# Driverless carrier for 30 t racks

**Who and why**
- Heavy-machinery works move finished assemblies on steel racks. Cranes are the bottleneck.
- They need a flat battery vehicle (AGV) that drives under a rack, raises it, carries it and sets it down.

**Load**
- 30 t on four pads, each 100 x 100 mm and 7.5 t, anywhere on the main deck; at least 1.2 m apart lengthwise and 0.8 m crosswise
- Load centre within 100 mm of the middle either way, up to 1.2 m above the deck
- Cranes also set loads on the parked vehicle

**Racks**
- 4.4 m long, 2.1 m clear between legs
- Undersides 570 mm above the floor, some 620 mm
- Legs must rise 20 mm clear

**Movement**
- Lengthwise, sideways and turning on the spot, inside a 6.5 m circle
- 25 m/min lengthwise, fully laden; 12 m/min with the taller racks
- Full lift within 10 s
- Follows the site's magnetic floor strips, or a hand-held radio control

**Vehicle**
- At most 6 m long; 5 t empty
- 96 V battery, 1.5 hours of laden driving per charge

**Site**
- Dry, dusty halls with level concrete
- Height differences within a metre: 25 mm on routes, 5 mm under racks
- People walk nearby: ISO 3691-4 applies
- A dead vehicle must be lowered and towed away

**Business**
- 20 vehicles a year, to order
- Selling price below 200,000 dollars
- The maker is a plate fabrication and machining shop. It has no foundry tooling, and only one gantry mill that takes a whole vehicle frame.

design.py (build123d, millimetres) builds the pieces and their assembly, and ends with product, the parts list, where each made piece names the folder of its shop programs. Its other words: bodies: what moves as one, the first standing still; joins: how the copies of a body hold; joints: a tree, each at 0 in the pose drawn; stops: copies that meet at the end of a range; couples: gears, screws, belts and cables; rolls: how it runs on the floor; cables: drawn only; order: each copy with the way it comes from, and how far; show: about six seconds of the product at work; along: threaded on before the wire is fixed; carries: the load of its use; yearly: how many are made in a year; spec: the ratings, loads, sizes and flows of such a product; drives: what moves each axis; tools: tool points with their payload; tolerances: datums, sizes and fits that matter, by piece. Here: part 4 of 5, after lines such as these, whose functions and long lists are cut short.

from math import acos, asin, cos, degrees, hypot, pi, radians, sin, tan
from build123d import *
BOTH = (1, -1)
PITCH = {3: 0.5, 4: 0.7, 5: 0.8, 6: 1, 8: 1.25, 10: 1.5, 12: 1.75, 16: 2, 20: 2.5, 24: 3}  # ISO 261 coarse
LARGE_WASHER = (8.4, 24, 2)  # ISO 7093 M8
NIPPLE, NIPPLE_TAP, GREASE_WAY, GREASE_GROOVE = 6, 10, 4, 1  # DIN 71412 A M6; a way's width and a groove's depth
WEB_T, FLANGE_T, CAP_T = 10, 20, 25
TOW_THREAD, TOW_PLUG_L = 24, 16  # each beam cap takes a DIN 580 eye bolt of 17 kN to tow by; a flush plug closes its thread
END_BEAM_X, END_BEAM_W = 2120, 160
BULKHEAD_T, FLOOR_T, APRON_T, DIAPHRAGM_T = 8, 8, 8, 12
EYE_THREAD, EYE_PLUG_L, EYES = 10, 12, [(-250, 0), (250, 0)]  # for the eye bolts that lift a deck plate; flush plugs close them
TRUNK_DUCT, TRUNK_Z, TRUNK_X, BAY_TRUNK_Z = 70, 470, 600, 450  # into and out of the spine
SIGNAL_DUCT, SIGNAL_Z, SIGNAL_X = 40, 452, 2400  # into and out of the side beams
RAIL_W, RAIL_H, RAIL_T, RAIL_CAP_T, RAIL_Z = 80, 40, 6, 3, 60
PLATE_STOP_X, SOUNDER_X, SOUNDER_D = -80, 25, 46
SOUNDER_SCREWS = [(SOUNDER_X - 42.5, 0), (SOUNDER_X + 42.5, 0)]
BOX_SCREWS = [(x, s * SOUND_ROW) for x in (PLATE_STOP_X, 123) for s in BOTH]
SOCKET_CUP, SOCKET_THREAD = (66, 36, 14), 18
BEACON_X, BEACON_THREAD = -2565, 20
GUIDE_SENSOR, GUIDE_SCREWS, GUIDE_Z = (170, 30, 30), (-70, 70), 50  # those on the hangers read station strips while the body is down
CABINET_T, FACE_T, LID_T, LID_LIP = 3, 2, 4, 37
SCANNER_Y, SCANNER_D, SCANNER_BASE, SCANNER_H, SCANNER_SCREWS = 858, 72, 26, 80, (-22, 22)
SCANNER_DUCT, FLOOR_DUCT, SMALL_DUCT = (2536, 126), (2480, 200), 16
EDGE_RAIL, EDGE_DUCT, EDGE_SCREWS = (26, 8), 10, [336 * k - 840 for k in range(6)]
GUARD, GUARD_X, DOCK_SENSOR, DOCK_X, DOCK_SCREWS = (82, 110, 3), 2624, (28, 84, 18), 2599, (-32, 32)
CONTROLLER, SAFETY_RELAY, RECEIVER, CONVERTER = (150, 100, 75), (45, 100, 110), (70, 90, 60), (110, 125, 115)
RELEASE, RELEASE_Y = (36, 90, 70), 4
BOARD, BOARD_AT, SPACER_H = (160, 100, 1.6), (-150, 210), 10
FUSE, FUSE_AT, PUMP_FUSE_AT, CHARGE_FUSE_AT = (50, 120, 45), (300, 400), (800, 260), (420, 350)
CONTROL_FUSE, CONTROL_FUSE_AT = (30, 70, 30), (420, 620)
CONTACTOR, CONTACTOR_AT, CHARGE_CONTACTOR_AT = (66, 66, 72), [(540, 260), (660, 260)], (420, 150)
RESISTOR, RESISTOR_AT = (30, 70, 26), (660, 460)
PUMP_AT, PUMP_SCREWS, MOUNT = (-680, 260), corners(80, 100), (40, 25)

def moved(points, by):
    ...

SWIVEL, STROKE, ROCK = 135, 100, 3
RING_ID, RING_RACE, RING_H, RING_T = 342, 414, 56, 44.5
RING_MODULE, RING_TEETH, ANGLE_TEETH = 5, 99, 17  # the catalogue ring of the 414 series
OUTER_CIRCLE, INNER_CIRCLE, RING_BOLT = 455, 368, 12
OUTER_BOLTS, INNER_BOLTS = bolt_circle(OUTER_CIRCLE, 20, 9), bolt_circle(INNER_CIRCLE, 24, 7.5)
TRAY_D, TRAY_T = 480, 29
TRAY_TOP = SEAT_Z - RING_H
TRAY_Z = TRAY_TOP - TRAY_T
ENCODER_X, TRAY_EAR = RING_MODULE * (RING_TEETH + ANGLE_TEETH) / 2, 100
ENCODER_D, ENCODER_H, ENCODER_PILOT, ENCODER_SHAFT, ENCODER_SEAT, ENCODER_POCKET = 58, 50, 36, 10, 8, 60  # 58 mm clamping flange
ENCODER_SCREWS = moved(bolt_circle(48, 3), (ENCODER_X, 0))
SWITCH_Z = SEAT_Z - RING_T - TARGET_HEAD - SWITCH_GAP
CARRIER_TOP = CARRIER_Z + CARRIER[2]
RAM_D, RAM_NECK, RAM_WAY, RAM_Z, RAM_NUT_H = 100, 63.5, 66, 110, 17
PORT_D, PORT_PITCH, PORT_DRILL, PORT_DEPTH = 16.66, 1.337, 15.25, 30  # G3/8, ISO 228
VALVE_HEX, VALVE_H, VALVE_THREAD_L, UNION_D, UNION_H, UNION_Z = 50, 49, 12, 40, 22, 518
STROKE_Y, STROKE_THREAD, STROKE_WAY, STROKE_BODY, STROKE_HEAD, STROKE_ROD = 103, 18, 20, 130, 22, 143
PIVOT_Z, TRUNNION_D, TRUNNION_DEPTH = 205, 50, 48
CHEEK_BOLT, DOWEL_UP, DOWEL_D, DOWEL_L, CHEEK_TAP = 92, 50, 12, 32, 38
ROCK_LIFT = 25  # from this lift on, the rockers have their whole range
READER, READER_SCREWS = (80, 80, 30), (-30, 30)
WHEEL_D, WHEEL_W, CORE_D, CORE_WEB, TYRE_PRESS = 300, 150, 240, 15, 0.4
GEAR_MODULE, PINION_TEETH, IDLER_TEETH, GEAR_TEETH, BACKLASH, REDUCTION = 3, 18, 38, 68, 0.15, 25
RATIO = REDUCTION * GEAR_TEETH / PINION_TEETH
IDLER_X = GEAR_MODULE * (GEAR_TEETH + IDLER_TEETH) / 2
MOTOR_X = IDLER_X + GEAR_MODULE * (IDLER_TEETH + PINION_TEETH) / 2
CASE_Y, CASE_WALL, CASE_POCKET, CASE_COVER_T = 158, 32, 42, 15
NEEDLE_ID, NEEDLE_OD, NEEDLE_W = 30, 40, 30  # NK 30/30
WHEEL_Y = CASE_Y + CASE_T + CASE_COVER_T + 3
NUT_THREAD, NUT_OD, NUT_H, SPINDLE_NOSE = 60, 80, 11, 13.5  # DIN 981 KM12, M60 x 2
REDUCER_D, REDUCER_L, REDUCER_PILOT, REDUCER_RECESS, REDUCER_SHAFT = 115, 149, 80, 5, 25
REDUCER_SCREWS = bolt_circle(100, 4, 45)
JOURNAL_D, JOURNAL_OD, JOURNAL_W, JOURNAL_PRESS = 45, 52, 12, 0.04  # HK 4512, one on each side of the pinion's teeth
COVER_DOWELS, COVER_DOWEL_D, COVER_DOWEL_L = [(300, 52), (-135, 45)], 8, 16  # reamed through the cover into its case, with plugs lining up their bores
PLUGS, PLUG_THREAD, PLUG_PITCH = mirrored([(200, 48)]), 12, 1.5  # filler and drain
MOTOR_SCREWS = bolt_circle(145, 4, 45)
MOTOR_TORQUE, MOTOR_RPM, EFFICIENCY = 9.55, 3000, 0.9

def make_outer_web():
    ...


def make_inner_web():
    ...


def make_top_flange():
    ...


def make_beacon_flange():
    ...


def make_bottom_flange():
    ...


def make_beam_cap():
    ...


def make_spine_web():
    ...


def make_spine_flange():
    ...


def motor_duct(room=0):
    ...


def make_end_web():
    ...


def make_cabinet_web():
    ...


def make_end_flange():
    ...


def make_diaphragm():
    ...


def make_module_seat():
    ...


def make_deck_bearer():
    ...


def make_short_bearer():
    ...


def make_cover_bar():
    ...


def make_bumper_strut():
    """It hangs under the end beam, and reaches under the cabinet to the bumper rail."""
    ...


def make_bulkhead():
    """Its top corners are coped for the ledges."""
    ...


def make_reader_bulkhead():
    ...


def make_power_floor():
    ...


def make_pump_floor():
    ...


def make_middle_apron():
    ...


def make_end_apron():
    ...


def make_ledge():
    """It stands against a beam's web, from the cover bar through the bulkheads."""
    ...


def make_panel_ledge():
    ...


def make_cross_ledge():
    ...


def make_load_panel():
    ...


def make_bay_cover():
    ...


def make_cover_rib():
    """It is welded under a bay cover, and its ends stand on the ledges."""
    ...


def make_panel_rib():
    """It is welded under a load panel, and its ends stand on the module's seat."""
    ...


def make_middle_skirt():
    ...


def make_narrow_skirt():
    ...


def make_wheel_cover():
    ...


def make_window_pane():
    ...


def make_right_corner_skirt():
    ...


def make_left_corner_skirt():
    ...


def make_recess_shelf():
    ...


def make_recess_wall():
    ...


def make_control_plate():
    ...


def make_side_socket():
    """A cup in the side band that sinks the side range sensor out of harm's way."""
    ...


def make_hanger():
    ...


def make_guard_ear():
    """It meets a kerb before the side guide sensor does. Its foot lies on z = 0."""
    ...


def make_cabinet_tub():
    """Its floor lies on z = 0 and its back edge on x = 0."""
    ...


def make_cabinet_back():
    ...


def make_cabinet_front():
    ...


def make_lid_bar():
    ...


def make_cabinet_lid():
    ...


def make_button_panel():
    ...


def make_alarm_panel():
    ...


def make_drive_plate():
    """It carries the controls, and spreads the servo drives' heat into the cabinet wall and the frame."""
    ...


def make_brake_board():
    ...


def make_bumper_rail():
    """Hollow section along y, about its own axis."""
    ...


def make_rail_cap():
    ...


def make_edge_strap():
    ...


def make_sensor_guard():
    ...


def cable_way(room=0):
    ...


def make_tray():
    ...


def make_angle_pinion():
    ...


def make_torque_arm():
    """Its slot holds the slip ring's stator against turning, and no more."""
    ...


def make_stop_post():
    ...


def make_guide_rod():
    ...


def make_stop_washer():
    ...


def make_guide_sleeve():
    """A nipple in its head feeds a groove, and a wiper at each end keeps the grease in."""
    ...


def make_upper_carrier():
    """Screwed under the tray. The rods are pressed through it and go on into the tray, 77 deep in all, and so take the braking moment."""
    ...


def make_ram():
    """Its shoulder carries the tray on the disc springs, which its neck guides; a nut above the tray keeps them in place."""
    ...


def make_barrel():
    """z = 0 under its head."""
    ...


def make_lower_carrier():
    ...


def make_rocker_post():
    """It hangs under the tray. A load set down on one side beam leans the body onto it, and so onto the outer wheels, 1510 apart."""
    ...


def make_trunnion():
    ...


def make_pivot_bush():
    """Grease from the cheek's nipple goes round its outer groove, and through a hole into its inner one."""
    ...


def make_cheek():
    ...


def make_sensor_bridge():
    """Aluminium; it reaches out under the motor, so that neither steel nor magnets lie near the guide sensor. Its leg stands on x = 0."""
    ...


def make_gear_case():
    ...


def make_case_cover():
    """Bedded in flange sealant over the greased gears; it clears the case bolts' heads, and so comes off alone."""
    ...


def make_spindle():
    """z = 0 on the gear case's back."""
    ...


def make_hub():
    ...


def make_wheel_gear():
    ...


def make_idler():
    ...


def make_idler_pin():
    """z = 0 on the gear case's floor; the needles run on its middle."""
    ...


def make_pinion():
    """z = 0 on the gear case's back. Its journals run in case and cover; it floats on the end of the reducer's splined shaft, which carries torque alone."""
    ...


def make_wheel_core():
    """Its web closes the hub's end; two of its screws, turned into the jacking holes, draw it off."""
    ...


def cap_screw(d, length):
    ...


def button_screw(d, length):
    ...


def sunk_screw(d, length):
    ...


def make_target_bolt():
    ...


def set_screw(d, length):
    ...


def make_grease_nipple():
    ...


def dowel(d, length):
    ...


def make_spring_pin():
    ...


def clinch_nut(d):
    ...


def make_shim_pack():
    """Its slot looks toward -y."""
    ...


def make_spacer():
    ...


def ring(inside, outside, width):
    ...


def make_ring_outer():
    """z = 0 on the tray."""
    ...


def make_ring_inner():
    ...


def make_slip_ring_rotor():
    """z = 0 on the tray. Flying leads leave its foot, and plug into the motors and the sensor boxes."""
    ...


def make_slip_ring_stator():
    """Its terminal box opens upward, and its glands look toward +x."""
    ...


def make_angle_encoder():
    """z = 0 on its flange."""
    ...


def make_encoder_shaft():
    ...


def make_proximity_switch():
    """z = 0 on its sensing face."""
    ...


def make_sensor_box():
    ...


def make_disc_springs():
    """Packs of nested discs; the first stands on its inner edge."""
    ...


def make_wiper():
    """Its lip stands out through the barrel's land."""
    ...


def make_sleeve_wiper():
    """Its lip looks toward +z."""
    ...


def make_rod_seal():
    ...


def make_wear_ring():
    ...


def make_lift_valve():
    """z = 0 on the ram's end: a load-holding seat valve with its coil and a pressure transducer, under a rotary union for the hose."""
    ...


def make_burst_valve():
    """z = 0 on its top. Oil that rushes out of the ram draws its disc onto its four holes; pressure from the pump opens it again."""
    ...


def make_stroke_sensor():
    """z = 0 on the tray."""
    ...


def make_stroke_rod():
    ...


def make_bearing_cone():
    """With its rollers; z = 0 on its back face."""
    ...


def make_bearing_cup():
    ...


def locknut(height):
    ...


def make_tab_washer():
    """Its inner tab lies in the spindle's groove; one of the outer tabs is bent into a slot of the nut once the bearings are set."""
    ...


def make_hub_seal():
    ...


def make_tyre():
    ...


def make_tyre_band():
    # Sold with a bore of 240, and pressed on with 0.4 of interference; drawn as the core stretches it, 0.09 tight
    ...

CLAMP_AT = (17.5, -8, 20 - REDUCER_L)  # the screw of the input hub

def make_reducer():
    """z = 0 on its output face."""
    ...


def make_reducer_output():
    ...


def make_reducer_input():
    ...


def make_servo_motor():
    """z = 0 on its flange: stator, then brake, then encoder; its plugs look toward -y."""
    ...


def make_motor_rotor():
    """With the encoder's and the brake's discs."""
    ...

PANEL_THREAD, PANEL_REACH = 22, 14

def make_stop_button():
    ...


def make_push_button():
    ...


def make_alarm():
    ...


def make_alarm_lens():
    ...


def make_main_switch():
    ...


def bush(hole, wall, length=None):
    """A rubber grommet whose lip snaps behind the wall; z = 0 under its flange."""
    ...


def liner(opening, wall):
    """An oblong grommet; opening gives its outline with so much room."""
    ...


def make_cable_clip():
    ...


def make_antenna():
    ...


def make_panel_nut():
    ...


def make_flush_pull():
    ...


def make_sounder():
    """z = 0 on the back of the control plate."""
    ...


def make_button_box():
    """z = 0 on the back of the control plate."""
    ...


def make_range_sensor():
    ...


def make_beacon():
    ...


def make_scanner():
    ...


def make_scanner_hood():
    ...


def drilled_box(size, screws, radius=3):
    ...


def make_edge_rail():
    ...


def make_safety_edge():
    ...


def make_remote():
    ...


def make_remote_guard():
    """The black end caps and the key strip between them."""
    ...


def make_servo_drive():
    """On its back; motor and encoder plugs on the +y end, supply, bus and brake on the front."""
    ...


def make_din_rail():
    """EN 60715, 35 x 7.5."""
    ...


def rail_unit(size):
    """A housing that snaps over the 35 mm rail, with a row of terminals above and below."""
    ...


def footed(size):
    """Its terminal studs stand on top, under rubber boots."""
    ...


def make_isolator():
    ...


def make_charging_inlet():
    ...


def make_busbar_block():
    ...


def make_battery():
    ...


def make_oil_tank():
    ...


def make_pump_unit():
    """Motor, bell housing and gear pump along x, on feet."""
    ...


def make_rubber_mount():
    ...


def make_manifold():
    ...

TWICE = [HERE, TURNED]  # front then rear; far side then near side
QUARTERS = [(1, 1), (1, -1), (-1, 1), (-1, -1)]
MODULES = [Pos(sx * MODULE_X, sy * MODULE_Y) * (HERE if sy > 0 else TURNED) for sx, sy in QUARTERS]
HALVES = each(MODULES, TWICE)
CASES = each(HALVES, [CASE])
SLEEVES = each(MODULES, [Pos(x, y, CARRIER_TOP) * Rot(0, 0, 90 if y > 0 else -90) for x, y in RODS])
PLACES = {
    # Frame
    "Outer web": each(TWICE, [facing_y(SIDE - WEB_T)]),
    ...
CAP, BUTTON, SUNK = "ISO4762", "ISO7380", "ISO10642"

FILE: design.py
SCREWS = {
    "Deck screw": (SUNK, 6, 25), "Skirt screw": (BUTTON, 6, 8), "Plate screw": (BUTTON, 5, 12), "Sounder screw": (BUTTON, 4, 6), "Box screw": (BUTTON, 4, 10),
    "Socket screw": (BUTTON, 4, 12), "Hanger screw": (CAP, 8, 25), "Ear screw": (BUTTON, 5, 10), "Guide sensor screw": (CAP, 5, 35),
    "Reader screw": (CAP, 5, 35),
    "Cabinet bolt": (CAP, 8, 12), "Cabinet side bolt": (CAP, 8, 25), "Lid screw": (SUNK, 4, 12), "Face screw": (BUTTON, 5, 8), "Rail screw": (CAP, 10, 30),
    "Edge screw": (SUNK, 5, 16), "Strap screw": (BUTTON, 5, 8), "Docking screw": (BUTTON, 5, 30), "Scanner screw": (CAP, 5, 12),
    "Drive plate screw": (CAP, 6, 16), "Drive screw": (CAP, 5, 12), "Mounting rail screw": (BUTTON, 5, 8), "Busbar screw": (CAP, 5, 12),
    "Board screw": (CAP, 3, 6),
    "Floor screw": (CAP, 8, 16), "Pump screw": (CAP, 8, 16), "Switchgear screw": (CAP, 5, 12), "Isolator screw": (CAP, 5, 12),
    "Outer ring screw": (CAP, RING_BOLT, 50), "Inner ring screw": (CAP, RING_BOLT, 55), "Post screw": (CAP, 20, 55), "Encoder screw": (CAP, 4, 16),
    "Sensor box screw": (CAP, 4, 12), "Slip ring screw": (CAP, 6, 90), "Torque arm screw": (CAP, 6, 16),
    "Rod screw": (CAP, 16, 35), "Washer screw": (CAP, 16, 40), "Carrier screw": (CAP, 16, 45), "Barrel screw": (CAP, 8, 70),
    "Rocker post screw": (CAP, 12, 35), "Bridge screw": (BUTTON, 6, 16), "Clip screw": (CAP, 6, 10),
    "Case bolt": (CAP, 20, 100), "Cover screw": (SUNK, 8, 30), "Spindle screw": (CAP, 12, 35), "Motor screw": (CAP, 8, 30), "Reducer screw": (CAP, 10, 35),
    "Clamp screw": (CAP, 6, 20), "Gear screw": (CAP, 12, 40), "Wheel screw": (CAP, 12, 35),
}


def copies(name, piece):
    return [place * piece for place in PLACES[name]]


def screws(name):
    kind, d, length = SCREWS[name]
    return copies(name, {CAP: cap_screw, BUTTON: button_screw, SUNK: sunk_screw}[kind](d, length))


if __name__ == "__main__":
    assembly = Compound(children=[
        *copies("Outer web", make_outer_web()),  # Outer web
        *copies("Inner web", make_inner_web()),  # Inner web
        *copies("Bottom flange", make_bottom_flange()),  # Bottom flange
        *copies("Beacon flange", make_beacon_flange()),  # Beacon flange
        *copies("Top flange", make_top_flange()),  # Top flange
        *copies("Beam cap", make_beam_cap()),  # Beam cap
        *copies("Tow plug", set_screw(TOW_THREAD, TOW_PLUG_L)),  # Tow plug
        *copies("Spine web", make_spine_web()),  # Spine web
        *copies("Spine flange", make_spine_flange()),  # Spine flange
        *copies("End web", make_end_web()),  # End web
        *copies("Cabinet web", make_cabinet_web()),  # Cabinet web
        *copies("End flange", make_end_flange()),  # End flange
        *copies("Module seat", make_module_seat()),  # Module seat
        *copies("Diaphragm", make_diaphragm()),  # Diaphragm
        *copies("Reader bulkhead", make_reader_bulkhead()),  # Reader bulkhead
        *copies("Bulkhead", make_bulkhead()),  # Bulkhead
        *copies("Power floor", make_power_floor()),  # Power floor
        *copies("Pump floor", make_pump_floor()),  # Pump floor
        *copies("Middle apron", make_middle_apron()),  # Middle apron
        *copies("End apron", make_end_apron()),  # End apron
        *copies("Ledge", make_ledge()),  # Ledge
        *copies("Panel ledge", make_panel_ledge()),  # Panel ledge
        *copies("Cross ledge", make_cross_ledge()),  # Cross ledge
        *copies("Deck bearer", make_deck_bearer()),  # Deck bearer
        *copies("Short bearer", make_short_bearer()),  # Short bearer
        *copies("Cover bar", make_cover_bar()),  # Cover bar
        *copies("Bumper strut", make_bumper_strut()),  # Bumper strut
        *copies("Load panel", make_load_panel()),  # Load panel
        *copies("Bay cover", make_bay_cover()),  # Bay cover
        *copies("Cover rib", make_cover_rib()),  # Cover rib
        *copies("Panel rib", make_panel_rib()),  # Panel rib
        *copies("Eye plug", set_screw(EYE_THREAD, EYE_PLUG_L)),  # Eye plug
        *screws("Deck screw"),  # Deck screw
        *copies("Middle skirt", make_middle_skirt()),  # Middle skirt
        *copies("Narrow skirt", make_narrow_skirt()),  # Narrow skirt
        *copies("Wheel cover", make_wheel_cover()),  # Wheel cover
        *copies("Window pane", make_window_pane()),  # Window pane
        *copies("Right corner skirt", make_right_corner_skirt()),  # Right corner skirt
        *copies("Left corner skirt", make_left_corner_skirt()),  # Left corner skirt
        *copies("Recess shelf", make_recess_shelf()),  # Recess shelf
        *copies("Recess wall", make_recess_wall()),  # Recess wall
        *screws("Skirt screw"),  # Skirt screw
        *copies("Control plate", make_control_plate()),  # Control plate
        *screws("Plate screw"),  # Plate screw
        *copies("Side stop button", make_stop_button()),  # Side stop button
        *copies("Side button nut", make_panel_nut()),  # Side button nut
        *copies("Sounder", make_sounder()),  # Sounder
        *screws("Sounder screw"),  # Sounder screw
        *copies("Button box", make_button_box()),  # Button box
        *screws("Box screw"),  # Box screw
        *copies("Side socket", make_side_socket()),  # Side socket
        *screws("Socket screw"),  # Socket screw
        *copies("Range sensor", make_range_sensor()),  # Range sensor
        *copies("Beacon", make_beacon()),  # Beacon
        *copies("Hanger", make_hanger()),  # Hanger
        *screws("Hanger screw"),  # Hanger screw
        *copies("Guard ear", make_guard_ear()),  # Guard ear
        *screws("Ear screw"),  # Ear screw
        *copies("Guide sensor", drilled_box(GUIDE_SENSOR, [(x, 0) for x in GUIDE_SCREWS])),  # Guide sensor
        *screws("Guide sensor screw"),  # Guide sensor screw
        *copies("Tag reader", drilled_box(READER, [(0, y) for y in READER_SCREWS], 8)),  # Tag reader
        *screws("Reader screw"),  # Reader screw
        *copies("Cabinet tub", make_cabinet_tub()),  # Cabinet tub
        *copies("Cabinet back", make_cabinet_back()),  # Cabinet back
        *copies("Cabinet front", make_cabinet_front()),  # Cabinet front
        *copies("Lid bar", make_lid_bar()),  # Lid bar
        *screws("Cabinet bolt"),  # Cabinet bolt
        *screws("Cabinet side bolt"),  # Cabinet side bolt
        *copies("Cabinet washer", ring(*LARGE_WASHER)),  # Cabinet washer
        *copies("Cabinet shim", make_shim_pack()),  # Cabinet shim
        *copies("Face nut", clinch_nut(5)),  # Face nut
        *copies("Drive plate nut", clinch_nut(6)),  # Drive plate nut
        *copies("Cabinet lid", make_cabinet_lid()),  # Cabinet lid
        *screws("Lid screw"),  # Lid screw
        *copies("Button panel", make_button_panel()),  # Button panel
        *copies("Alarm panel", make_alarm_panel()),  # Alarm panel
        *screws("Face screw"),  # Face screw
        *copies("Flush pull", make_flush_pull()),  # Flush pull
        *copies("Stop button", make_stop_button()),  # Stop button
        *copies("Start button", make_push_button()),  # Start button
        *copies("Push button", make_push_button()),  # Push button
        *copies("Main switch", make_main_switch()),  # Main switch
        *copies("Alarm", make_alarm()),  # Alarm
        *copies("Alarm lens", make_alarm_lens()),  # Alarm lens
        *copies("Panel nut", make_panel_nut()),  # Panel nut
        *copies("Bumper rail", make_bumper_rail()),  # Bumper rail
        *copies("Rail cap", make_rail_cap()),  # Rail cap
        *screws("Rail screw"),  # Rail screw
        *copies("Edge rail", make_edge_rail()),  # Edge rail
        *screws("Edge screw"),  # Edge screw
        *copies("Safety edge", make_safety_edge()),  # Safety edge
        *copies("Edge strap", make_edge_strap()),  # Edge strap
        *screws("Strap screw"),  # Strap screw
        *copies("Sensor guard", make_sensor_guard()),  # Sensor guard
        *copies("Docking sensor", drilled_box(DOCK_SENSOR, [(0, y) for y in DOCK_SCREWS])),  # Docking sensor
        *screws("Docking screw"),  # Docking screw
        *copies("Scanner", make_scanner()),  # Scanner
        *copies("Scanner hood", make_scanner_hood()),  # Scanner hood
        *screws("Scanner screw"),  # Scanner screw
        *copies("Antenna", make_antenna()),  # Antenna
        *copies("Remote", make_remote()),  # Remote
        *copies("Remote guard", make_remote_guard()),  # Remote guard
        *copies("Drive plate", make_drive_plate()),  # Drive plate
        *screws("Drive plate screw"),  # Drive plate screw
        *copies("Servo drive", make_servo_drive()),  # Servo drive
        *screws("Drive screw"),  # Drive screw
        *copies("Mounting rail", make_din_rail()),  # Mounting rail
        *screws("Mounting rail screw"),  # Mounting rail screw
        *copies("Controller", rail_unit(CONTROLLER)),  # Controller
        *copies("Remote IO", rail_unit(CONTROLLER)),  # Remote IO
        *copies("Safety relay", rail_unit(SAFETY_RELAY)),  # Safety relay
        *copies("Receiver", rail_unit(RECEIVER)),  # Receiver
        *copies("Insulation monitor", rail_unit(RECEIVER)),  # Insulation monitor
        *copies("Brake release", rail_unit(RELEASE)),  # Brake release
        *copies("Converter", rail_unit(CONVERTER)),  # Converter
        *copies("Busbar block", make_busbar_block()),  # Busbar block
        *screws("Busbar screw"),  # Busbar screw
        *copies("Brake board", make_brake_board()),  # Brake board
        *copies("Board spacer", make_spacer()),  # Board spacer
        *screws("Board screw"),  # Board screw
        *copies("Battery", make_battery()),  # Battery
        *copies("Main fuse", footed(FUSE)),  # Main fuse
        *copies("Pump fuse", footed(FUSE)),  # Pump fuse
        *copies("Control fuse", footed(CONTROL_FUSE)),  # Control fuse
        *copies("Charge fuse", footed(FUSE)),  # Charge fuse
        *copies("Charge contactor", footed(CONTACTOR)),  # Charge contactor
        *copies("Isolator", make_isolator()),  # Isolator
        *copies("Charging inlet", make_charging_inlet()),  # Charging inlet
        *screws("Isolator screw"),  # Isolator screw
        *copies("Contactor", footed(CONTACTOR)),  # Contactor
        *copies("Precharge unit", footed(RESISTOR)),  # Precharge unit
        *copies("Oil tank", make_oil_tank()),  # Oil tank
        *copies("Manifold", make_manifold()),  # Manifold
        *copies("Rubber mount", make_rubber_mount()),  # Rubber mount
        *copies("Pump unit", make_pump_unit()),  # Pump unit
        *copies("Pump drive", make_servo_drive()),  # Pump drive
        *screws("Floor screw"),  # Floor screw
        *screws("Pump screw"),  # Pump screw
        *screws("Switchgear screw"),  # Switchgear screw
        *copies("Small bush", bush(SMALL_DUCT, CABINET_T)),  # Small bush
        *copies("Docking bush", bush(EDGE_DUCT, CABINET_T)),  # Docking bush
        *copies("Edge bush", bush(EDGE_DUCT, RAIL_T, RAIL_W)),  # Edge bush
        *copies("Signal bush", bush(SIGNAL_DUCT, WEB_T)),  # Signal bush
        *copies("Trunk bush", bush(TRUNK_DUCT, WEB_T)),  # Trunk bush
        *copies("Trunk sleeve", bush(TRUNK_DUCT, WEB_T, END_BEAM_W + 3)),  # Trunk sleeve
        *copies("Bulkhead bush", bush(TRUNK_DUCT, BULKHEAD_T)),  # Bulkhead bush
        *copies("Duct liner", liner(motor_duct, WEB_T)),  # Duct liner
        *copies("Outer ring", make_ring_outer()),  # Outer ring
        *copies("Inner ring", make_ring_inner()),  # Inner ring
        *screws("Outer ring screw"),  # Outer ring screw
        *screws("Inner ring screw"),  # Inner ring screw
        *copies("Outer ring dowel", dowel(DOWEL_D, DOWEL_L)),  # Outer ring dowel
        *copies("Inner ring dowel", dowel(DOWEL_D, DOWEL_L)),  # Inner ring dowel
        *copies("Target bolt", make_target_bolt()),  # Target bolt
        *copies("Stop post", make_stop_post()),  # Stop post
        *screws("Post screw"),  # Post screw
        *copies("Tray", make_tray()),  # Tray
        *copies("Tray liner", liner(cable_way, TRAY_T)),  # Tray liner
        *copies("Angle encoder", make_angle_encoder()),  # Angle encoder
        *copies("Encoder shaft", make_encoder_shaft()),  # Encoder shaft
        *screws("Encoder screw"),  # Encoder screw
        *copies("Angle pinion", make_angle_pinion()),  # Angle pinion
        *copies("Pinion set screw", set_screw(5, 10)),  # Pinion set screw
        *copies("Proximity switch", make_proximity_switch()),  # Proximity switch
        *copies("Sensor box", make_sensor_box()),  # Sensor box
        *screws("Sensor box screw"),  # Sensor box screw
        *copies("Slip ring rotor", make_slip_ring_rotor()),  # Slip ring rotor
        *copies("Slip ring stator", make_slip_ring_stator()),  # Slip ring stator
        *screws("Slip ring screw"),  # Slip ring screw
        *copies("Torque arm", make_torque_arm()),  # Torque arm
        *screws("Torque arm screw"),  # Torque arm screw
        *copies("Guide rod", make_guide_rod()),  # Guide rod
        *screws("Rod screw"),  # Rod screw
        *copies("Stop washer", make_stop_washer()),  # Stop washer
        *screws("Washer screw"),  # Washer screw
        *copies("Disc springs", make_disc_springs()),  # Disc springs
        *copies("Upper carrier", make_upper_carrier()),  # Upper carrier
        *copies("Ram", make_ram()),  # Ram
        *screws("Carrier screw"),  # Carrier screw
        *copies("Ram nut", locknut(RAM_NUT_H)),  # Ram nut
        *copies("Burst valve", make_burst_valve()),  # Burst valve
        *copies("Lift valve", make_lift_valve()),  # Lift valve
        *copies("Stroke sensor", make_stroke_sensor()),  # Stroke sensor
        *copies("Stroke rod", make_stroke_rod()),  # Stroke rod
        *copies("Lower carrier", make_lower_carrier()),  # Lower carrier
        *copies("Guide sleeve", make_guide_sleeve()),  # Guide sleeve
        *copies("Sleeve wiper", make_sleeve_wiper()),  # Sleeve wiper
        *copies("Sleeve nipple", make_grease_nipple()),  # Sleeve nipple
        *copies("Barrel", make_barrel()),  # Barrel
        *screws("Barrel screw"),  # Barrel screw
        *copies("Wiper", make_wiper()),  # Wiper
        *copies("Rod seal", make_rod_seal()),  # Rod seal
        *copies("Wear ring", make_wear_ring()),  # Wear ring
        *copies("Rocker post", make_rocker_post()),  # Rocker post
        *screws("Rocker post screw"),  # Rocker post screw
        *copies("Trunnion", make_trunnion()),  # Trunnion
        *copies("Cheek", make_cheek()),  # Cheek
        *copies("Pivot bush", make_pivot_bush()),  # Pivot bush
        *copies("Dowel", dowel(DOWEL_D, DOWEL_L)),  # Dowel
        *copies("Sensor bridge", make_sensor_bridge()),  # Sensor bridge
        *screws("Bridge screw"),  # Bridge screw
        *copies("Pivot nipple", make_grease_nipple()),  # Pivot nipple
        *copies("Cable clip", make_cable_clip()),  # Cable clip
        *screws("Clip screw"),  # Clip screw
        *copies("Gear case", make_gear_case()),  # Gear case
        *screws("Case bolt"),  # Case bolt
        *copies("Case cover", make_case_cover()),  # Case cover
        *screws("Cover screw"),  # Cover screw
        *copies("Cover dowel", dowel(COVER_DOWEL_D, COVER_DOWEL_L)),  # Cover dowel
        *copies("Grease plug", set_screw(PLUG_THREAD, 10)),  # Grease plug
        *copies("Hub seal", make_hub_seal()),  # Hub seal
        *copies("Spindle", make_spindle()),  # Spindle
        *screws("Spindle screw"),  # Spindle screw
        *copies("Servo motor", make_servo_motor()),  # Servo motor
        *copies("Motor rotor", make_motor_rotor()),  # Motor rotor
        *screws("Motor screw"),  # Motor screw
        *copies("Reducer", make_reducer()),  # Reducer
        *copies("Reducer input", make_reducer_input()),  # Reducer input
        *copies("Reducer output", make_reducer_output()),  # Reducer output
        *screws("Reducer screw"),  # Reducer screw
        *screws("Clamp screw"),  # Clamp screw
        *copies("Pinion", make_pinion()),  # Pinion
        *copies("Pinion bearing", ring(JOURNAL_D, JOURNAL_OD, JOURNAL_W)),  # Pinion bearing
        *copies("Idler pin", make_idler_pin()),  # Idler pin
        *copies("Idler", make_idler()),  # Idler
        *copies("Needle bearing", ring(NEEDLE_ID, NEEDLE_OD, NEEDLE_W)),  # Needle bearing
        *copies("Wheel gear", make_wheel_gear()),  # Wheel gear
        *screws("Gear screw"),  # Gear screw
        *copies("Hub", make_hub()),  # Hub
        *copies("Hub pin", make_spring_pin()),  # Hub pin
        *copies("Bearing cone", make_bearing_cone()),  # Bearing cone
        *copies("Bearing cup", make_bearing_cup()),  # Bearing cup
        *copies("Tab washer", make_tab_washer()),  # Tab washer
        *copies("Locknut", locknut(NUT_H)),  # Locknut
        *copies("Wheel core", make_wheel_core()),  # Wheel core
        *copies("Tyre", make_tyre()),  # Tyre
        *copies("Tyre band", make_tyre_band()),  # Tyre band
        *screws("Wheel screw"),  # Wheel screw
    ])


# ---------------------------------------------------------------- The product
ORANGE, YELLOW, GREY, DARK, BLACK, ZINC = "#e0680f paint", "#f0d90e paint", "#8b8f97 paint", "#2b2f33 paint", "black paint", "zinc steel"
S235, S355, DC01, C45, CRMO, MNCR = "mild steel S235", "structural steel S355", "steel DC01", "steel C45", "alloy steel 42CrMo4", "case-hardening steel 16MnCr5"
MADE = [
    (S235, ORANGE, ["Outer web", "Inner web", "Bottom flange", "Beacon flange", "Top flange", "Beam cap", "Spine web", "Spine flange", "End web", "Cabinet web",
                    "End flange",
                    "Diaphragm", "Reader bulkhead", "Bulkhead", "Power floor", "Pump floor", "Middle apron", "End apron", "Ledge", "Panel ledge", "Cross ledge",
                    "Bumper strut"]),
    (S355, ORANGE, ["Module seat", "Deck bearer", "Short bearer", "Cover bar"]),
    (S355, DARK, ["Load panel", "Panel rib"]),
    (S355, YELLOW, ["Bay cover", "Cover rib"]),
    (S235, YELLOW, ["Lid bar", "Cabinet lid", "Bumper rail", "Rail cap", "Sensor guard", "Guard ear"]),
    (DC01, GREY, ["Middle skirt", "Narrow skirt", "Wheel cover", "Right corner skirt", "Left corner skirt", "Recess shelf", "Recess wall"]),
    (DC01, YELLOW, ["Control plate", "Cabinet tub", "Cabinet back", "Cabinet front", "Button panel", "Alarm panel"]),
    (DC01, "white paint", ["Edge strap"]),
    ("aluminium 5052-H32", BLACK, ["Hanger"]),
    ("aluminium 5052-H32", "aluminium", ["Drive plate", "Sensor bridge"]),
    ("acrylic", "#15171a plastic", ["Window pane"]),
    ("acetal (POM)", "black plastic", ["Side socket"]),
    ("acetal (POM)", "white plastic", ["Angle pinion"]),
    ("FR4", "green plastic", ["Brake board"]),
    (S355, "#3a3d42 paint", ["Tray", "Upper carrier", "Lower carrier", "Cheek", "Gear case", "Case cover", "Barrel"]),
    (S355, ZINC, ["Stop post", "Rocker post", "Stop washer", "Torque arm"]),
    (C45, "#b02a1e paint", ["Wheel core"]),
    (C45, "blackened steel", ["Hub"]),
    (C45, "chrome", ["Ram"]),
    (CRMO, "chrome", ["Guide rod"]),
    (CRMO, "blackened steel", ["Spindle", "Trunnion"]),
    (MNCR, "steel", ["Wheel gear", "Idler", "Pinion", "Idler pin"]),
    ("phosphor bronze", "bronze", ["Guide sleeve", "Pivot bush"]),
]


def thread(male, d, points, z0, z1, pitch=None):
    return [{"male": male, "d": d, "pitch": pitch or PITCH[d], "from": [x, y, z0], "to": [x, y, z1]} for x, y in points]


def unit(name, finish, grams, material=None, threads=None):
    return {"bought": name, "finish": finish, "grams": grams, **({"material": material} if material else {}), **({"threads": threads} if threads else {})}


AXIS = [(0, 0)]
PANEL_MALE, PANEL_FEMALE = thread(True, PANEL_THREAD, AXIS, 0, -PANEL_REACH, 1), thread(False, PANEL_THREAD, AXIS, 0, -5, 1)
SLEWING_RING = "sealed four-point slewing bearing 342 x 504 x 56, external teeth m5 z99, 20 + 24 M12, two dowel holes in each ring, 550 kN static"
SLIP_RING = "through-bore pancake slip ring 84 x 290, IP65, with flying leads: 8 ways of 150 V 45 A, 36 ways of 2 A for brakes, encoders, CAN and safety"
ENCODER = "absolute multiturn encoder 58 mm, CANopen, 24 V 1.5 W"
STROKE_SENSOR = "two-channel safety linear position sensor 110 mm, M18 x 1.5, 24 V 1 W"
SERVO = "servo motor 130 flange, 96 V 3 kW, 9.55 N m at 3000 rpm, with 24 V 16 N m spring brake and encoder"
PLANETARY = "planetary gearbox reducer 115 mm, 25:1, 230 N m rated, 460 N m peak, shaft DIN 5480 25 x 1.25"
TYRE = "press-on polyurethane tyre 300 x 150 on a 240 steel band, 95 Shore A, 60 kN"
TAPERED = "tapered roller bearing 33013, 65 x 100 x 27"
SCANNER, ALARM, HANDSET = "safety laser scanner 270 deg, 3 m field, 24 V 4 W", "sound and light alarm 22 mm, 24 V 3 W", "handheld radio remote with stop knob and its own cells"
STOP_BUTTON = unit("emergency stop button 22 mm, two NC contacts, 24 V", "#b5161b plastic", 70, threads=PANEL_MALE)
PANEL_NUT = unit("panel nut M22 x 1", ZINC, 8, threads=PANEL_FEMALE)
GREASE_NIPPLE = unit("grease nipple DIN 71412 A M6", ZINC, 3, threads=thread(True, NIPPLE, AXIS, 0, -5.5))
DOWEL = {"bought": f"ISO2338 {DOWEL_D}x{DOWEL_L}"}
BRANCH_FUSE = unit("fuse 125 A 150 V DC in a covered holder", "white plastic", 450)
SEALED_CONTACTOR = unit("sealed contactor 400 A with terminal boots, coil 24 V 2 W", "black plastic", 600)
BOUGHT = {
    "Side stop button": STOP_BUTTON, "Stop button": STOP_BUTTON, "Side button nut": PANEL_NUT, "Panel nut": PANEL_NUT,
    "Start button": unit("illuminated push button 22 mm, 24 V", "#3db528 plastic", 45, threads=PANEL_MALE),
    "Push button": unit("push button 22 mm, 24 V", "#4a4a40 plastic", 45, threads=PANEL_MALE),
    "Main switch": unit("rotary control switch 22 mm, 24 V 10 A", "black plastic", 90, threads=PANEL_MALE),
    "Alarm": unit(ALARM, "white plastic", 120, threads=PANEL_MALE), "Alarm lens": unit(ALARM, "#2a1416 plastic", 15),

    "Sounder": unit("panel sounder 46 mm with metal grille, 24 V 2 W", "stainless steel", 110,
                    threads=thread(False, 4, moved(SOUNDER_SCREWS, (-SOUNDER_X, 0)), 0, -5)),
    "Button box": unit("flush back box 240 x 88 x 55", "black plastic", 190, "ABS", thread(False, 4, BOX_SCREWS, 0, -10)),
    "Flush pull": unit("snap-in flush pull 24 x 90", "#55564a plastic", 12, "PA6"),
    "Range sensor": unit("ultrasonic sensor M18 x 1, 24 V 1 W", "stainless steel", 40, threads=thread(True, SOCKET_THREAD, AXIS, 0, -38, 1)),
    "Beacon": unit("LED beacon 74 mm, M20 x 1.5, 24 V 3 W", "#17803a plastic", 130, threads=thread(True, BEACON_THREAD, AXIS, 0, -18, 1.5)),
    "Guide sensor": unit("magnetic strip guide sensor, CANopen, 24 V 2 W", "black plastic", 250),
    "Tag reader": unit("RFID tag reader, 200 mm range, CANopen, 24 V 2 W", "black plastic", 280),
    "Docking sensor": unit("infrared docking sensor, 24 V 1 W", "black plastic", 60),
    "Scanner": unit(SCANNER, "#1f56b0 paint", 220, threads=thread(False, 5, [(0, y) for y in SCANNER_SCREWS], 0, 12)),
    "Scanner hood": unit(SCANNER, "#26272c plastic", 80),
    "Edge rail": unit("aluminium mounting rail for safety edge, 1790", "aluminium", 900, "aluminium 6063-T6"),
    "Safety edge": unit("pressure-sensitive safety edge 60 x 42 x 1800, 24 V 8k2", "black rubber", 2900, "rubber EPDM"),
    "Remote": unit(HANDSET, "#e0313c plastic", 330), "Remote guard": unit(HANDSET, "black plastic", 150),
    "Servo drive": unit("servo drive 96 V, 40 A rated, 80 A peak, CANopen, safe torque off, safely limited speed", "#30343a paint", 2200),
    "Pump drive": unit("pump motor drive 96 V, 120 A rated, CANopen, safe torque off", "#30343a paint", 2600),
    "Mounting rail": unit("top-hat rail EN 60715 35 x 7.5 x 500", ZINC, 170),
    "Controller": unit("programmable controller with CAN and 32 I/O, 24 V 12 W", "#5c6670 plastic", 550),
    "Remote IO": unit("CANopen I/O module with 32 I/O, 24 V 6 W", "#5c6670 plastic", 450),
    "Safety relay": unit("configurable two-channel safety relay with delayed outputs, 24 V 5 W", "yellow plastic", 320),
    "Receiver": unit("radio receiver for the remote, 24 V 3 W", "grey plastic", 260),
    "Insulation monitor": unit("insulation monitor for unearthed 96 V DC, 24 V 3 W", "grey plastic", 220),
    "Brake release": unit("pair of two-pole release relays with a socket for an outside supply, coils 24 V, contacts 10 A", "grey plastic", 160),
    "Converter": unit("DC-DC converter 96 V to 24 V 20 A, 480 W", "aluminium", 1400),
    "Busbar block": unit("two-pole fused busbar block with cover, 200 A", "#b9651b plastic", 900),
    "Board spacer": unit("hexagon spacer M3 x 10, male and female", "brass", 2,
                         threads=thread(True, 3, AXIS, 0, -6) + thread(False, 3, AXIS, SPACER_H, SPACER_H - 7)),
    "Battery": unit("LiFePO4 battery 96 V 150 Ah in a steel case, with terminal boots, BMS protection and thermistors", "#2f5d9b paint", 180000),
    "Main fuse": unit("fuse 250 A 150 V DC in a covered holder", "white plastic", 450),
    "Pump fuse": BRANCH_FUSE, "Charge fuse": BRANCH_FUSE, "Contactor": SEALED_CONTACTOR, "Charge contactor": SEALED_CONTACTOR,
    "Control fuse": unit("fuse 16 A 150 V DC in a covered holder", "white plastic", 90),
    "Charging inlet": unit("touch-proof charging inlet 150 V 120 A with pilot contact, in a sealed box", "black plastic", 450),
    "Antenna": unit("adhesive puck antenna 60 x 15 with lead", "black plastic", 50),
    "Isolator": unit("battery isolator switch 400 A in a sealed box", "red plastic", 500),
    "Precharge unit": unit("precharge relay with 47 ohm 100 W resistor", "aluminium", 180),
    "Oil tank": unit("hydraulic tank 25 L with return filter, breather and oil", "#6b7078 paint", 36000),
    "Pump unit": unit("hydraulic pump unit, motor 96 V 7.5 kW, gear pump 8 cm3, 24 L/min at 160 bar", "#2f5d9b paint", 48000),
    "Manifold": unit("four-section proportional valve manifold with 160 bar relief, equalising valve and manual override, 24 V", "steel", 21000),
    "Rubber mount": unit("rubber mount 40 x 25, M8 male and female", "black rubber", 70,
                         threads=thread(True, 8, AXIS, 0, -FLOOR_T) + thread(False, 8, AXIS, MOUNT[1], MOUNT[1] - 10)),
    "Small bush": unit("cable grommet for a 16 hole", "black rubber", 1, "rubber EPDM"),
    "Docking bush": unit("cable grommet for a 10 hole", "black rubber", 0.5, "rubber EPDM"),
    "Edge bush": unit("cable grommet sleeve 10 x 80", "black rubber", 4, "rubber EPDM"),
    "Signal bush": unit("cable grommet for a 40 hole", "black rubber", 4, "rubber EPDM"),
    "Trunk bush": unit("cable grommet for a 70 hole", "black rubber", 8, "rubber EPDM"),
    "Trunk sleeve": unit("cable grommet sleeve 70 x 163", "black rubber", 60, "rubber EPDM"),
    "Bulkhead bush": unit("cable grommet for a 70 hole in an 8 wall", "black rubber", 9, "rubber EPDM"),
    "Duct liner": unit("oblong cable grommet 104 x 60", "black rubber", 11, "rubber EPDM"),
    "Tray liner": unit("oblong cable grommet 90 x 50", "black rubber", 15, "rubber EPDM"),
    "Cable clip": unit("cable clip for a 10 mm bundle", "black plastic", 1, "PA6"),
    "Cabinet shim": unit("slotted shim pack 50 x 50 for M8, leaves of 0.5 to 3, made up to 10", "stainless steel", 170),
    "Cabinet washer": unit("large washer ISO 7093 M8, 8.4 x 24 x 2", ZINC, 6),
    "Tow plug": unit("flush threaded plug M24 x 16 with hexagon socket", "#e0680f plastic", 7, "PA6", thread(True, TOW_THREAD, AXIS, 0, -TOW_PLUG_L)),
    "Face nut": {"bought": "CLINCH M5"}, "Drive plate nut": {"bought": "CLINCH M6"},
    "Outer ring": unit(SLEWING_RING, "steel", 17000, threads=thread(False, RING_BOLT, OUTER_BOLTS, RING_H, RING_H - RING_T)),
    "Inner ring": unit(SLEWING_RING, "steel", 15000, threads=thread(False, RING_BOLT, INNER_BOLTS, 0, RING_T)),
    "Target bolt": {"bought": "ISO4017 M12x16"}, "Eye plug": {"bought": f"ISO4026 M{EYE_THREAD}x{EYE_PLUG_L}"},
    "Slip ring rotor": unit(SLIP_RING, "aluminium", 3500), "Slip ring stator": unit(SLIP_RING, "aluminium", 4500),
    "Angle encoder": unit(ENCODER, "aluminium", 300, threads=thread(False, 4, moved(ENCODER_SCREWS, (-ENCODER_X, 0)), 0, -10)),
    "Encoder shaft": unit(ENCODER, "stainless steel", 70),
    "Pinion set screw": {"bought": "ISO4026 M5x10"},
    "Proximity switch": unit("inductive proximity switch M12 x 1, 4 mm range, 24 V", "brass", 30, threads=thread(True, 12, AXIS, 0, TRAY_Z - SWITCH_Z, 1)),
    "Sensor box": unit("M12 sensor distribution box, five ways and a trunk, 24 V", "yellow plastic", 130),
    "Disc springs": unit("disc spring stack, six DIN 2093 A125 in three nested pairs, 125 x 64 x 8, free height 54.3, 172 kN", "blackened steel", 3200, "spring steel"),
    "Ram nut": unit("locknut M60 x 2 with nylon insert, 80 x 17", ZINC, 260, threads=thread(False, NUT_THREAD, AXIS, 0, RAM_NUT_H, 2)),
    "Sleeve wiper": unit("cased rod wiper 50 x 56 x 4", "black rubber", 4, "rubber NBR"),
    "Sleeve nipple": GREASE_NIPPLE, "Pivot nipple": GREASE_NIPPLE,
    "Grease plug": unit("socket screw plug DIN 906 M12 x 1.5", ZINC, 7, threads=thread(True, PLUG_THREAD, AXIS, 0, -10, PLUG_PITCH)),
    "Lift valve": unit("load-holding solenoid seat valve with pressure transducer and rotary union, G3/8, 250 bar, 24 V 20 W", ZINC, 1300,
                       threads=thread(True, PORT_D, AXIS, 0, -VALVE_THREAD_L, PORT_PITCH)),
    "Burst valve": unit("hose-burst valve insert G3/8, 350 bar, shuts at 12 L/min", "steel", 18, threads=thread(True, PORT_D, AXIS, 0, -VALVE_THREAD_L, PORT_PITCH)),
    "Stroke sensor": unit(STROKE_SENSOR, "stainless steel", 230, threads=thread(True, STROKE_THREAD, AXIS, 0, -18, 1.5)),
    "Stroke rod": unit(STROKE_SENSOR, "stainless steel", 40, threads=thread(True, 6, AXIS, 0, -12)),
    "Wiper": unit("lipped rod wiper 100 x 108 x 6", "#2f7f4f rubber", 9, "rubber NBR"),
    "Rod seal": unit("polyurethane U-cup rod seal 100 x 115 x 12, 400 bar", "#2f5d9b rubber", 28, "TPU"),
    "Wear ring": unit("split guide band 15 x 1.5, bronze-filled PTFE", "#8a5a2b plastic", 20, "PTFE") | {"flexible": True},
    "Dowel": DOWEL, "Outer ring dowel": DOWEL, "Inner ring dowel": DOWEL, "Cover dowel": {"bought": f"ISO2338 {COVER_DOWEL_D}x{COVER_DOWEL_L}"},
    "Hub pin": unit("slotted spring pin ISO 8752 12 x 24", "blackened steel", 14, "spring steel"),
    "Hub seal": unit("radial shaft seal DIN 3760 150 x 180 x 15", "black rubber", 150, "rubber NBR"),
    "Servo motor": unit(SERVO, "#1d1f22 paint", 10500), "Motor rotor": unit(SERVO, "steel", 3500),
    "Reducer": unit(PLANETARY, "aluminium", 5000, threads=thread(False, 10, REDUCER_SCREWS, 0,
                                                                 -20) + thread(False, 8, MOTOR_SCREWS, -REDUCER_L, 20 - REDUCER_L)),
    "Reducer input": unit(PLANETARY, "steel", 800, threads=[{"male": False, "d": 6, "pitch": 1, "from": [CLAMP_AT[0], 1, CLAMP_AT[2]],
                                                             "to": [CLAMP_AT[0], 18, CLAMP_AT[2]]}]),
    "Reducer output": unit(PLANETARY, "steel", 3000),
    "Pinion bearing": unit("drawn cup needle roller bearing HK 4512, 45 x 52 x 12", "steel", 33),
    "Needle bearing": unit("needle roller bearing NK 30/30, 30 x 40 x 30", "steel", 100),
    "Bearing cone": unit(TAPERED, "steel", 510), "Bearing cup": unit(TAPERED, "steel", 250),
    "Tab washer": unit("tab washer DIN 5406 MB12, 60 x 86 x 1.5", "steel", 25),
    "Locknut": unit("bearing locknut DIN 981 KM12, M60 x 2", "steel", 170, threads=thread(False, NUT_THREAD, AXIS, 0, NUT_H, 2)),
    "Tyre": unit(TYRE, "#a8501e plastic", 3500, "TPU"), "Tyre band": unit(TYRE, "steel", 6200, S355),
}
PIECES = {name: {"folder": name.lower().replace(" ", "_"), "material": material, "finish": finish} for material, finish, names in MADE for name in names}
PIECES |= BOUGHT | {name: {"bought": f"{kind} M{d}x{length}"} for name, (kind, d, length) in SCREWS.items()}


def share(name, k=0, of=1):
    """The copies of a piece that belong to the k-th of several like groups."""
    count = len(PLACES[name]) // of
    return [f"{name}-{k * count + i + 1}" for i in range(count)]


def one(name, k=0):
    return f"{name}-{k + 1}"


def shares(names, k, of):
    return [copy for name in names for copy in share(name, k, of)]


def point(frame, *at):
    return [round(v, 3) for v in (frame * Pos(*at)).position]


def way(frame, *along):
    return [round(a - b, 6) for a, b in zip((frame * Pos(*along)).position, frame.position)]


def put(names, along=None, travel=60):
    return {"put": [names] if isinstance(names, str) else list(names), **({"from": list(along), "travel": travel} if along else {})}


def fit(name, k=0, of=1, travel=None, sign=1):
    """Steps that bring copies in along their own z, those that come the same way together."""
    ways = {}
    for copy in share(name, k, of):
        ways.setdefault(tuple(way(PLACES[name][int(copy.rpartition("-")[2]) - 1], 0, 0, sign)), []).append(copy)
    return [put(names, along, travel or (SCREWS[name][2] + 25 if name in SCREWS else 60)) for along, names in ways.items()]


def built(name, steps, along, travel):
    return [{"group": name, "steps": steps}, put(f"@{name}", along, travel)]


def joined(how, first, others):
    return [[first, other, how] for other in others]


ABOVE, BELOW, GUIDES = (0, 0, 1), (0, 0, -1), len(PLACES["Guide sensor"])
BODIES, JOINTS, COUPLES, DRIVES, STOPS, JOINS, ORDER = {"frame": ["Spine flange-1"]}, [], [], [], [], [], []

# The frame: MAG fillet and butt welds, the aprons from the inside; the seams along the ledges' tops are dressed flush. It is stress-relieved; then the
# four ring lands are milled and drilled in one setting, the threads for deck, cabinets and towing eyes are tapped, and it is painted.
ORDER += [put("Spine flange-1"), *fit("Spine web"), put("Spine flange-2", ABOVE)]
for web in share("Spine web"):
    JOINS += joined("weld", web, share("Spine flange") + share("End web"))
for e, turned in enumerate(TWICE):
    flanges, webs = share("End flange", e, 2), [one("End web", e), one("Cabinet web", e)]
    ORDER += built(f"end beam {e + 1}", [put(flanges[0]), put(webs[0], way(turned, -1, 0, 0)), put(webs[1], way(turned, 1, 0, 0)), put(flanges[1], ABOVE)],
                   way(turned, 1, 0, 0), 100)
    JOINS += [[web, flange, "weld"] for web in webs for flange in flanges]
for m, (sx, sy) in enumerate(QUARTERS):
    s, walls = int(sy < 0), share("Diaphragm", m, 4)
    ORDER += built(f"seat {m + 1}", [put(one("Module seat", m)), *(put(wall, way(MODULES[m], sign, 0, 0)) for wall, sign in zip(walls, BOTH))], (0, sy, 0), 100)
    JOINS += joined("weld", one("Module seat", m), walls)
    JOINS += [[piece, web, "weld"] for piece in (one("Module seat", m), *walls) for web in (one("Spine web", s), one("Inner web", s))]
for s, turned in enumerate(TWICE):
    flanges, webs, caps = [one("Bottom flange", s), ("Beacon flange-1", "Top flange-1")[s]], [one("Inner web", s), one("Outer web", s)], share("Beam cap", s, 2)
    ORDER += built(f"side beam {s + 1}", [put(flanges[0]), put(webs[0], way(turned, 0, -1, 0)), put(webs[1], way(turned, 0, 1, 0)), put(flanges[1], ABOVE),
                                         *(put(cap, way(turned, sign, 0, 0)) for cap, sign in zip(caps, BOTH))], way(turned, 0, 1, 0), 100)
    JOINS += [[web, piece, "weld"] for web in webs for piece in flanges + caps]
    JOINS += joined("weld", webs[0], share("End web") + share("Cabinet web"))
BULKHEADS = ["Reader bulkhead-1", *share("Bulkhead")]
ORDER += [put(BULKHEADS, BELOW, 250), put(["Power floor-1", "Pump floor-1"], BELOW), put(shares(["Deck bearer", "Short bearer", "Cover bar"], 0, 1), ABOVE, 150),
          put(share("Ledge"), ABOVE, 80), put(shares(["Panel ledge", "Cross ledge"], 0, 1), ABOVE), put(share("Bumper strut"), BELOW)]
JOINS += [[bulkhead, web, "weld"] for bulkhead in BULKHEADS for web in share("Spine web") + share("Inner web")]
JOINS += joined("weld", "Power floor-1", BULKHEADS[::2]) + joined("weld", "Pump floor-1", BULKHEADS[1::2])
for m, (sx, sy) in enumerate(QUARTERS):
    e, s = int(sx < 0), int(sy < 0)
    ORDER += [put([one("Middle apron", m), one("End apron", m)], (0, sy, 0))]
    JOINS += joined("weld", one("Middle apron", m), [one("Outer web", s), *BULKHEADS[e::2]]) + [[one("End apron", m), one("Outer web", s), "weld"]]
    JOINS += [[ledge, web, "weld"] for name in ("Ledge", "Panel ledge") for ledge, web in zip(share(name, m, 4), (one("Spine web", s), one("Inner web", s)))]
    walls = [BULKHEADS[2 + e], one("End web", e)]
    JOINS += [[ledge, wall, "weld"] for ledge, wall in zip(share("Cross ledge", m, 4), (walls[0], *walls))]
    JOINS += [[bar, piece, "weld"] for bar in share("Deck bearer", m, 4) for piece in (one("Module seat", m), *walls)]
    JOINS += [[bar, piece, "weld"] for bar, wall in zip(share("Short bearer", m, 4), 2 * walls) for piece in (one("Module seat", m), wall)]
for k in range(2):
    JOINS += joined("weld", one("Cover bar", k), [one("Spine web", k), one("Inner web", k)])
    JOINS += joined("weld", share("End flange", k, 2)[0], share("Bumper strut", k, 2))


def drive_steps(d):
    """Gear case d with its motor, gears and hub."""
    case, mine = CASES[d], lambda name: one(name, d)
    out, back = way(case, 0, 0, 1), way(case, 0, 0, -1)
    bearings = list(zip(share("Bearing cone", d, 8), share("Bearing cup", d, 8)))
    geared_motor = [put(shares(["Reducer", "Reducer input", "Reducer output"], d, 8)), put([mine("Servo motor"), mine("Motor rotor")], back, 80),
                    *fit("Motor screw", d, 8), *fit("Clamp screw", d, 8, 90)]
    hub = [put(mine("Hub")), put(bearings[0], back, 90), put(share("Hub pin", d, 8)[:2], back, 30), put(mine("Wheel gear"), back), *fit("Gear screw", d, 8)]
    needles = share("Pinion bearing", d, 8)
    cover = [put(mine("Case cover")), put([mine("Hub seal"), needles[1]], back), *fit("Grease plug", d, 8, 30)]
    return [put(mine("Gear case")), put(mine("Spindle"), back, 240), *fit("Spindle screw", d, 8), put([mine("Idler pin"), needles[0]], out, 90),
            *fit("Cover dowel", d, 8, 30), *built(f"geared motor {d + 1}", geared_motor, back, 90), *fit("Reducer screw", d, 8, 80), put(mine("Pinion"), out, 90),
            *built(f"idler {d + 1}", [put(mine("Idler")), put(mine("Needle bearing"), out)], out, 70),
            *built(f"hub {d + 1}", hub, out, 210), put(bearings[1], out), put(mine("Tab washer"), out), put(mine("Locknut"), out),
            *built(f"cover {d + 1}", cover, out, 170), *fit("Cover screw", d, 8)]


def module_steps(m):
    module, mine, halves = MODULES[m], lambda name: one(name, m), (2 * m, 2 * m + 1)
    cylinder = [put(mine("Barrel")), *(put(band, ABOVE, 130) for band in share("Wear ring", m, 4)[::-1]), put(mine("Rod seal"), ABOVE),
                put(mine("Wiper"), ABOVE), put(mine("Ram"), ABOVE, 230)]
    steps = [put(mine("Lower carrier")), *fit("Guide sleeve", m, 4, 110), *fit("Sleeve wiper", m, 4, 20), *fit("Sleeve nipple", m, 4, 20), *fit("Trunnion", m, 4),
             *built(f"cylinder {m + 1}", cylinder, ABOVE, 250), *fit("Barrel screw", m, 4)]
    for d in halves:
        steps += built(f"cheek {d + 1}", [put(one("Cheek", d)), put(one("Pivot bush", d), way(HALVES[d], -1, 0, 0))], way(HALVES[d], 1, 0, 0), 70)
        bridge = [put(one("Sensor bridge", d)), *fit("Guide sensor", d, GUIDES), *fit("Guide sensor screw", d, GUIDES)]
        if d == 1:
            bridge += [*fit("Tag reader"), *fit("Reader screw")]
        steps += built(f"bridge {d + 1}", bridge, way(HALVES[d], 1, 0, 0), 60)
    steps += [*fit("Bridge screw", m, 4), *fit("Dowel", m, 4), *fit("Pivot nipple", m, 4, 20), *fit("Cable clip", m, 4), *fit("Clip screw", m, 4)]
    for d in halves:
        out = way(CASES[d], 0, 0, 1)
        steps += [*built(f"drive {d + 1}", drive_steps(d), out, 600), *fit("Case bolt", d, 8),
                  *built(f"wheel {d + 1}", [put(one("Wheel core", d)), put([one("Tyre", d), one("Tyre band", d)], out, 170)], out, 160),
                  *fit("Wheel screw", d, 8), put(share("Hub pin", d, 8)[2:], out, 40)]
    slewing_ring = [put([mine("Inner ring"), mine("Outer ring")]), *fit("Target bolt", m, 4), *fit("Outer ring dowel", m, 4, 30),
                    *fit("Inner ring dowel", m, 4, 30, -1)]
    tray = [put(mine("Tray")), *fit("Tray liner", m, 4), *fit("Rocker post", m, 4, 40, -1), *fit("Rocker post screw", m, 4),
            *built(f"ring {m + 1}", slewing_ring, ABOVE, 60),
            *fit("Inner ring screw", m, 4), put([mine("Angle encoder"), mine("Encoder shaft")], BELOW, 80), *fit("Encoder screw", m, 4),
            put(mine("Angle pinion"), ABOVE, 70), *fit("Pinion set screw", m, 4, 20), put(share("Proximity switch", m, 4), BELOW), *fit("Sensor box", m, 4),
            *fit("Sensor box screw", m, 4)]
    guides = [put(mine("Upper carrier")), *fit("Guide rod", m, 4, 90, -1)]
    return steps + [*built(f"guides {m + 1}", guides, ABOVE, 380), *fit("Stop washer", m, 4, 40, -1), *fit("Washer screw", m, 4), *fit("Disc springs", m, 4, 120),
                    *built(f"tray {m + 1}", tray, ABOVE, 160), *fit("Rod screw", m, 4, 90), *fit("Carrier screw", m, 4, 110), *fit("Ram nut", m, 4),
                    put([mine("Stroke sensor"), mine("Stroke rod")], ABOVE, 240)]


WHEEL_TORQUE = round(MOTOR_TORQUE * RATIO * EFFICIENCY, -1)
WHEEL_SPEED = round(MOTOR_RPM * 6 / RATIO)
LIFT_BAR, RELIEF_BAR, LIFT_SPEED = 140, 160, 12.5
for m, module in enumerate(MODULES):
    n, mine = m + 1, lambda name: one(name, m)
    BODIES[f"tray {n}"] = shares(["Tray", "Tray liner", "Inner ring", "Inner ring screw", "Inner ring dowel", "Angle encoder", "Encoder screw", "Proximity switch",
                                  "Sensor box", "Sensor box screw", "Slip ring rotor", "Slip ring screw", "Guide rod", "Rod screw", "Stop washer", "Washer screw",
                                  "Disc springs", "Upper carrier", "Carrier screw", "Ram", "Ram nut", "Burst valve", "Lift valve", "Stroke sensor", "Rocker post",
                                  "Rocker post screw"], m, 4)
    BODIES[f"angle pinion {n}"] = shares(["Angle pinion", "Encoder shaft", "Pinion set screw"], m, 4)
    BODIES[f"carrier {n}"] = shares(["Lower carrier", "Guide sleeve", "Sleeve wiper", "Sleeve nipple", "Barrel", "Barrel screw", "Wiper", "Rod seal", "Wear ring",
                                     "Trunnion", "Stroke rod"], m, 4)
    BODIES[f"rocker {n}"] = shares(["Cheek", "Pivot bush", "Pivot nipple", "Dowel", "Gear case", "Case bolt", "Case cover", "Cover screw", "Cover dowel",
                                    "Grease plug", "Hub seal", "Spindle", "Spindle screw", "Servo motor", "Motor screw", "Reducer", "Reducer screw",
                                    "Pinion bearing", "Idler pin", "Bearing cone", "Tab washer", "Locknut", "Sensor bridge", "Bridge screw", "Cable clip", "Clip screw"], m, 4)
    BODIES[f"rocker {n}"] += shares(["Guide sensor", "Guide sensor screw"], m, GUIDES // 2) + ([] if m else shares(["Tag reader", "Reader screw"], 0, 1))
    JOINTS += [
        {"name": f"swivel {n}", "type": "hinge", "on": "frame", "moves": f"tray {n}", "at": point(module, 0, 0, TRAY_TOP + RING_H / 2), "axis": ABOVE,
         "range": [-SWIVEL, SWIVEL]},
        {"name": f"angle pinion {n}", "type": "hinge", "on": f"tray {n}", "moves": f"angle pinion {n}",
         "at": point(module, ENCODER_X, 0, TRAY_TOP - ENCODER_SEAT), "axis": ABOVE},
        {"name": f"lift {n}", "type": "slide", "on": f"tray {n}", "moves": f"carrier {n}", "at": point(module, 0, 0, CARRIER_TOP), "axis": BELOW,
         "range": [0, STROKE]},
        {"name": f"rock {n}", "type": "hinge", "on": f"carrier {n}", "moves": f"rocker {n}", "at": point(module, 0, 0, PIVOT_Z), "axis": way(module, 1, 0, 0),
         "range": [-ROCK, ROCK], "after": {f"lift {n}": ROCK_LIFT}, "holds_by": "load"},
    ]
    COUPLES += [{"follows": f"angle pinion {n}", "drive": f"swivel {n}", "ratio": RING_TEETH / ANGLE_TEETH,
                 "between": [mine("Angle pinion"), mine("Outer ring")]}]
    STOPS += [{"joint": f"swivel {n}", "at": sign * SWIVEL, "between": [mine("Tray"), post]} for sign, post in zip(BOTH, share("Stop post", m, 4))]
    STOPS += [{"joint": f"rock {n}", "at": sign * ROCK, "between": [one("Spindle", d), mine("Lower carrier")]} for sign, d in zip(BOTH, (2 * m, 2 * m + 1))]
    STOPS += [{"joint": f"lift {n}", "at": 0, "between": [mine("Barrel"), mine("Ram")]},
              {"joint": f"lift {n}", "at": STROKE, "between": [mine("Lower carrier"), share("Stop washer", m, 4)[0]]}]
    ram_area, half_track = pi * RAM_D ** 2 / 4, WHEEL_Y + WHEEL_W / 2
    DRIVES += [{"joint": f"lift {n}", "by": [mine("Ram"), mine("Barrel")], "rated": round(ram_area * LIFT_BAR / 10, -3),
                "peak": round(ram_area * RELIEF_BAR / 10, -3), "speed": LIFT_SPEED, "brake": True}]
    JOINS += joined("press", mine("Lower carrier"), shares(["Guide sleeve", "Trunnion"], m, 4)) + joined("snap", mine("Tray"), share("Tray liner", m, 4))
    JOINS += joined("press", mine("Upper carrier"), share("Guide rod", m, 4)) + joined("press", mine("Inner ring"), share("Inner ring dowel", m, 4))
    JOINS += [[mine("Barrel"), mine("Rod seal"), "press"]]
    JOINS += [join for k in range(4 * m, 4 * m + 4) for join in joined("press", one("Guide sleeve", k), share("Sleeve wiper", k, len(SLEEVES)))]
    for d in (2 * m, 2 * m + 1):
        k, case, its = d + 1, CASES[d], lambda name: one(name, d)
        BODIES[f"wheel {k}"] = shares(["Hub", "Hub pin", "Bearing cup", "Wheel gear", "Gear screw", "Wheel core", "Tyre", "Tyre band", "Wheel screw"], d, 8)
        BODIES[f"idler {k}"] = shares(["Idler", "Needle bearing"], d, 8)
        BODIES[f"pinion {k}"] = shares(["Pinion", "Reducer output"], d, 8)
        BODIES[f"rotor {k}"] = shares(["Motor rotor", "Reducer input", "Clamp screw"], d, 8)
        for name, x, z in (("wheel", 0, half_track - CASE_Y), ("idler", IDLER_X, CASE_WALL + CASE_POCKET / 2), ("pinion", MOTOR_X, 0),
                           ("rotor", MOTOR_X, -REDUCER_L)):
            JOINTS += [{"name": f"{name} {k}", "type": "hinge", "on": f"rocker {n}", "moves": f"{name} {k}", "at": point(case, x, 0, z), "axis": (0, 1, 0)}]
        COUPLES += [{"follows": f"idler {k}", "drive": f"wheel {k}", "ratio": -GEAR_TEETH / IDLER_TEETH, "between": [its("Idler"), its("Wheel gear")]},
                    {"follows": f"pinion {k}", "drive": f"idler {k}", "ratio": -IDLER_TEETH / PINION_TEETH, "between": [its("Pinion"), its("Idler")]},
                    {"follows": f"rotor {k}", "drive": f"pinion {k}", "ratio": REDUCTION, "between": [its("Reducer input"), its("Reducer output")],
                     "unit": True}]
        DRIVES += [{"joint": f"wheel {k}", "by": [its("Servo motor"), its("Motor rotor")], "rated": WHEEL_TORQUE, "peak": 2 * WHEEL_TORQUE,
                    "speed": WHEEL_SPEED, "brake": True}]
        JOINS += [[its("Cheek"), its("Pivot bush"), "press"], [its("Gear case"), its("Idler pin"), "press"], [its("Idler"), its("Needle bearing"), "press"],
                  [its("Case cover"), its("Hub seal"), "press"], [its("Wheel core"), its("Tyre band"), "press"],
                  *joined("press", its("Gear case"), share("Cover dowel", d, 8)),
                  *([its(name), needles, "press"] for name, needles in zip(("Gear case", "Case cover"), share("Pinion bearing", d, 8))),
                  [its("Reducer input"), its("Motor rotor"), "clamp"], *joined("press", its("Hub"), shares(["Bearing cup", "Hub pin"], d, 8))]
    ORDER += [*fit("Stop post", m, 4, 120, -1), *fit("Post screw", m, 4), *built(f"module {n}", module_steps(m), BELOW, 520), *fit("Outer ring screw", m, 4),
              *fit("Burst valve", m, 4, 150), *fit("Lift valve", m, 4, 150), put([mine("Slip ring rotor"), mine("Slip ring stator")], ABOVE, 150),
              *fit("Slip ring screw", m, 4), *fit("Torque arm", m, 4), *fit("Torque arm screw", m, 4)]

# Supply and hydraulics
ORDER += [put(share("Rubber mount"), ABOVE),
          put(shares(["Pump unit", "Oil tank", "Manifold", "Pump drive", "Main fuse", "Pump fuse", "Control fuse", "Charge fuse", "Contactor", "Charge contactor",
                      "Precharge unit", "Battery"], 0, 1), ABOVE, 500),
          *fit("Pump screw"), *fit("Floor screw"), *fit("Switchgear screw", travel=500), *fit("Bulkhead bush", travel=25), *fit("Isolator"), *fit("Charging inlet"),
          *fit("Isolator screw", travel=110)]
JOINS += joined("snap", "Reader bulkhead-1", share("Bulkhead bush"))
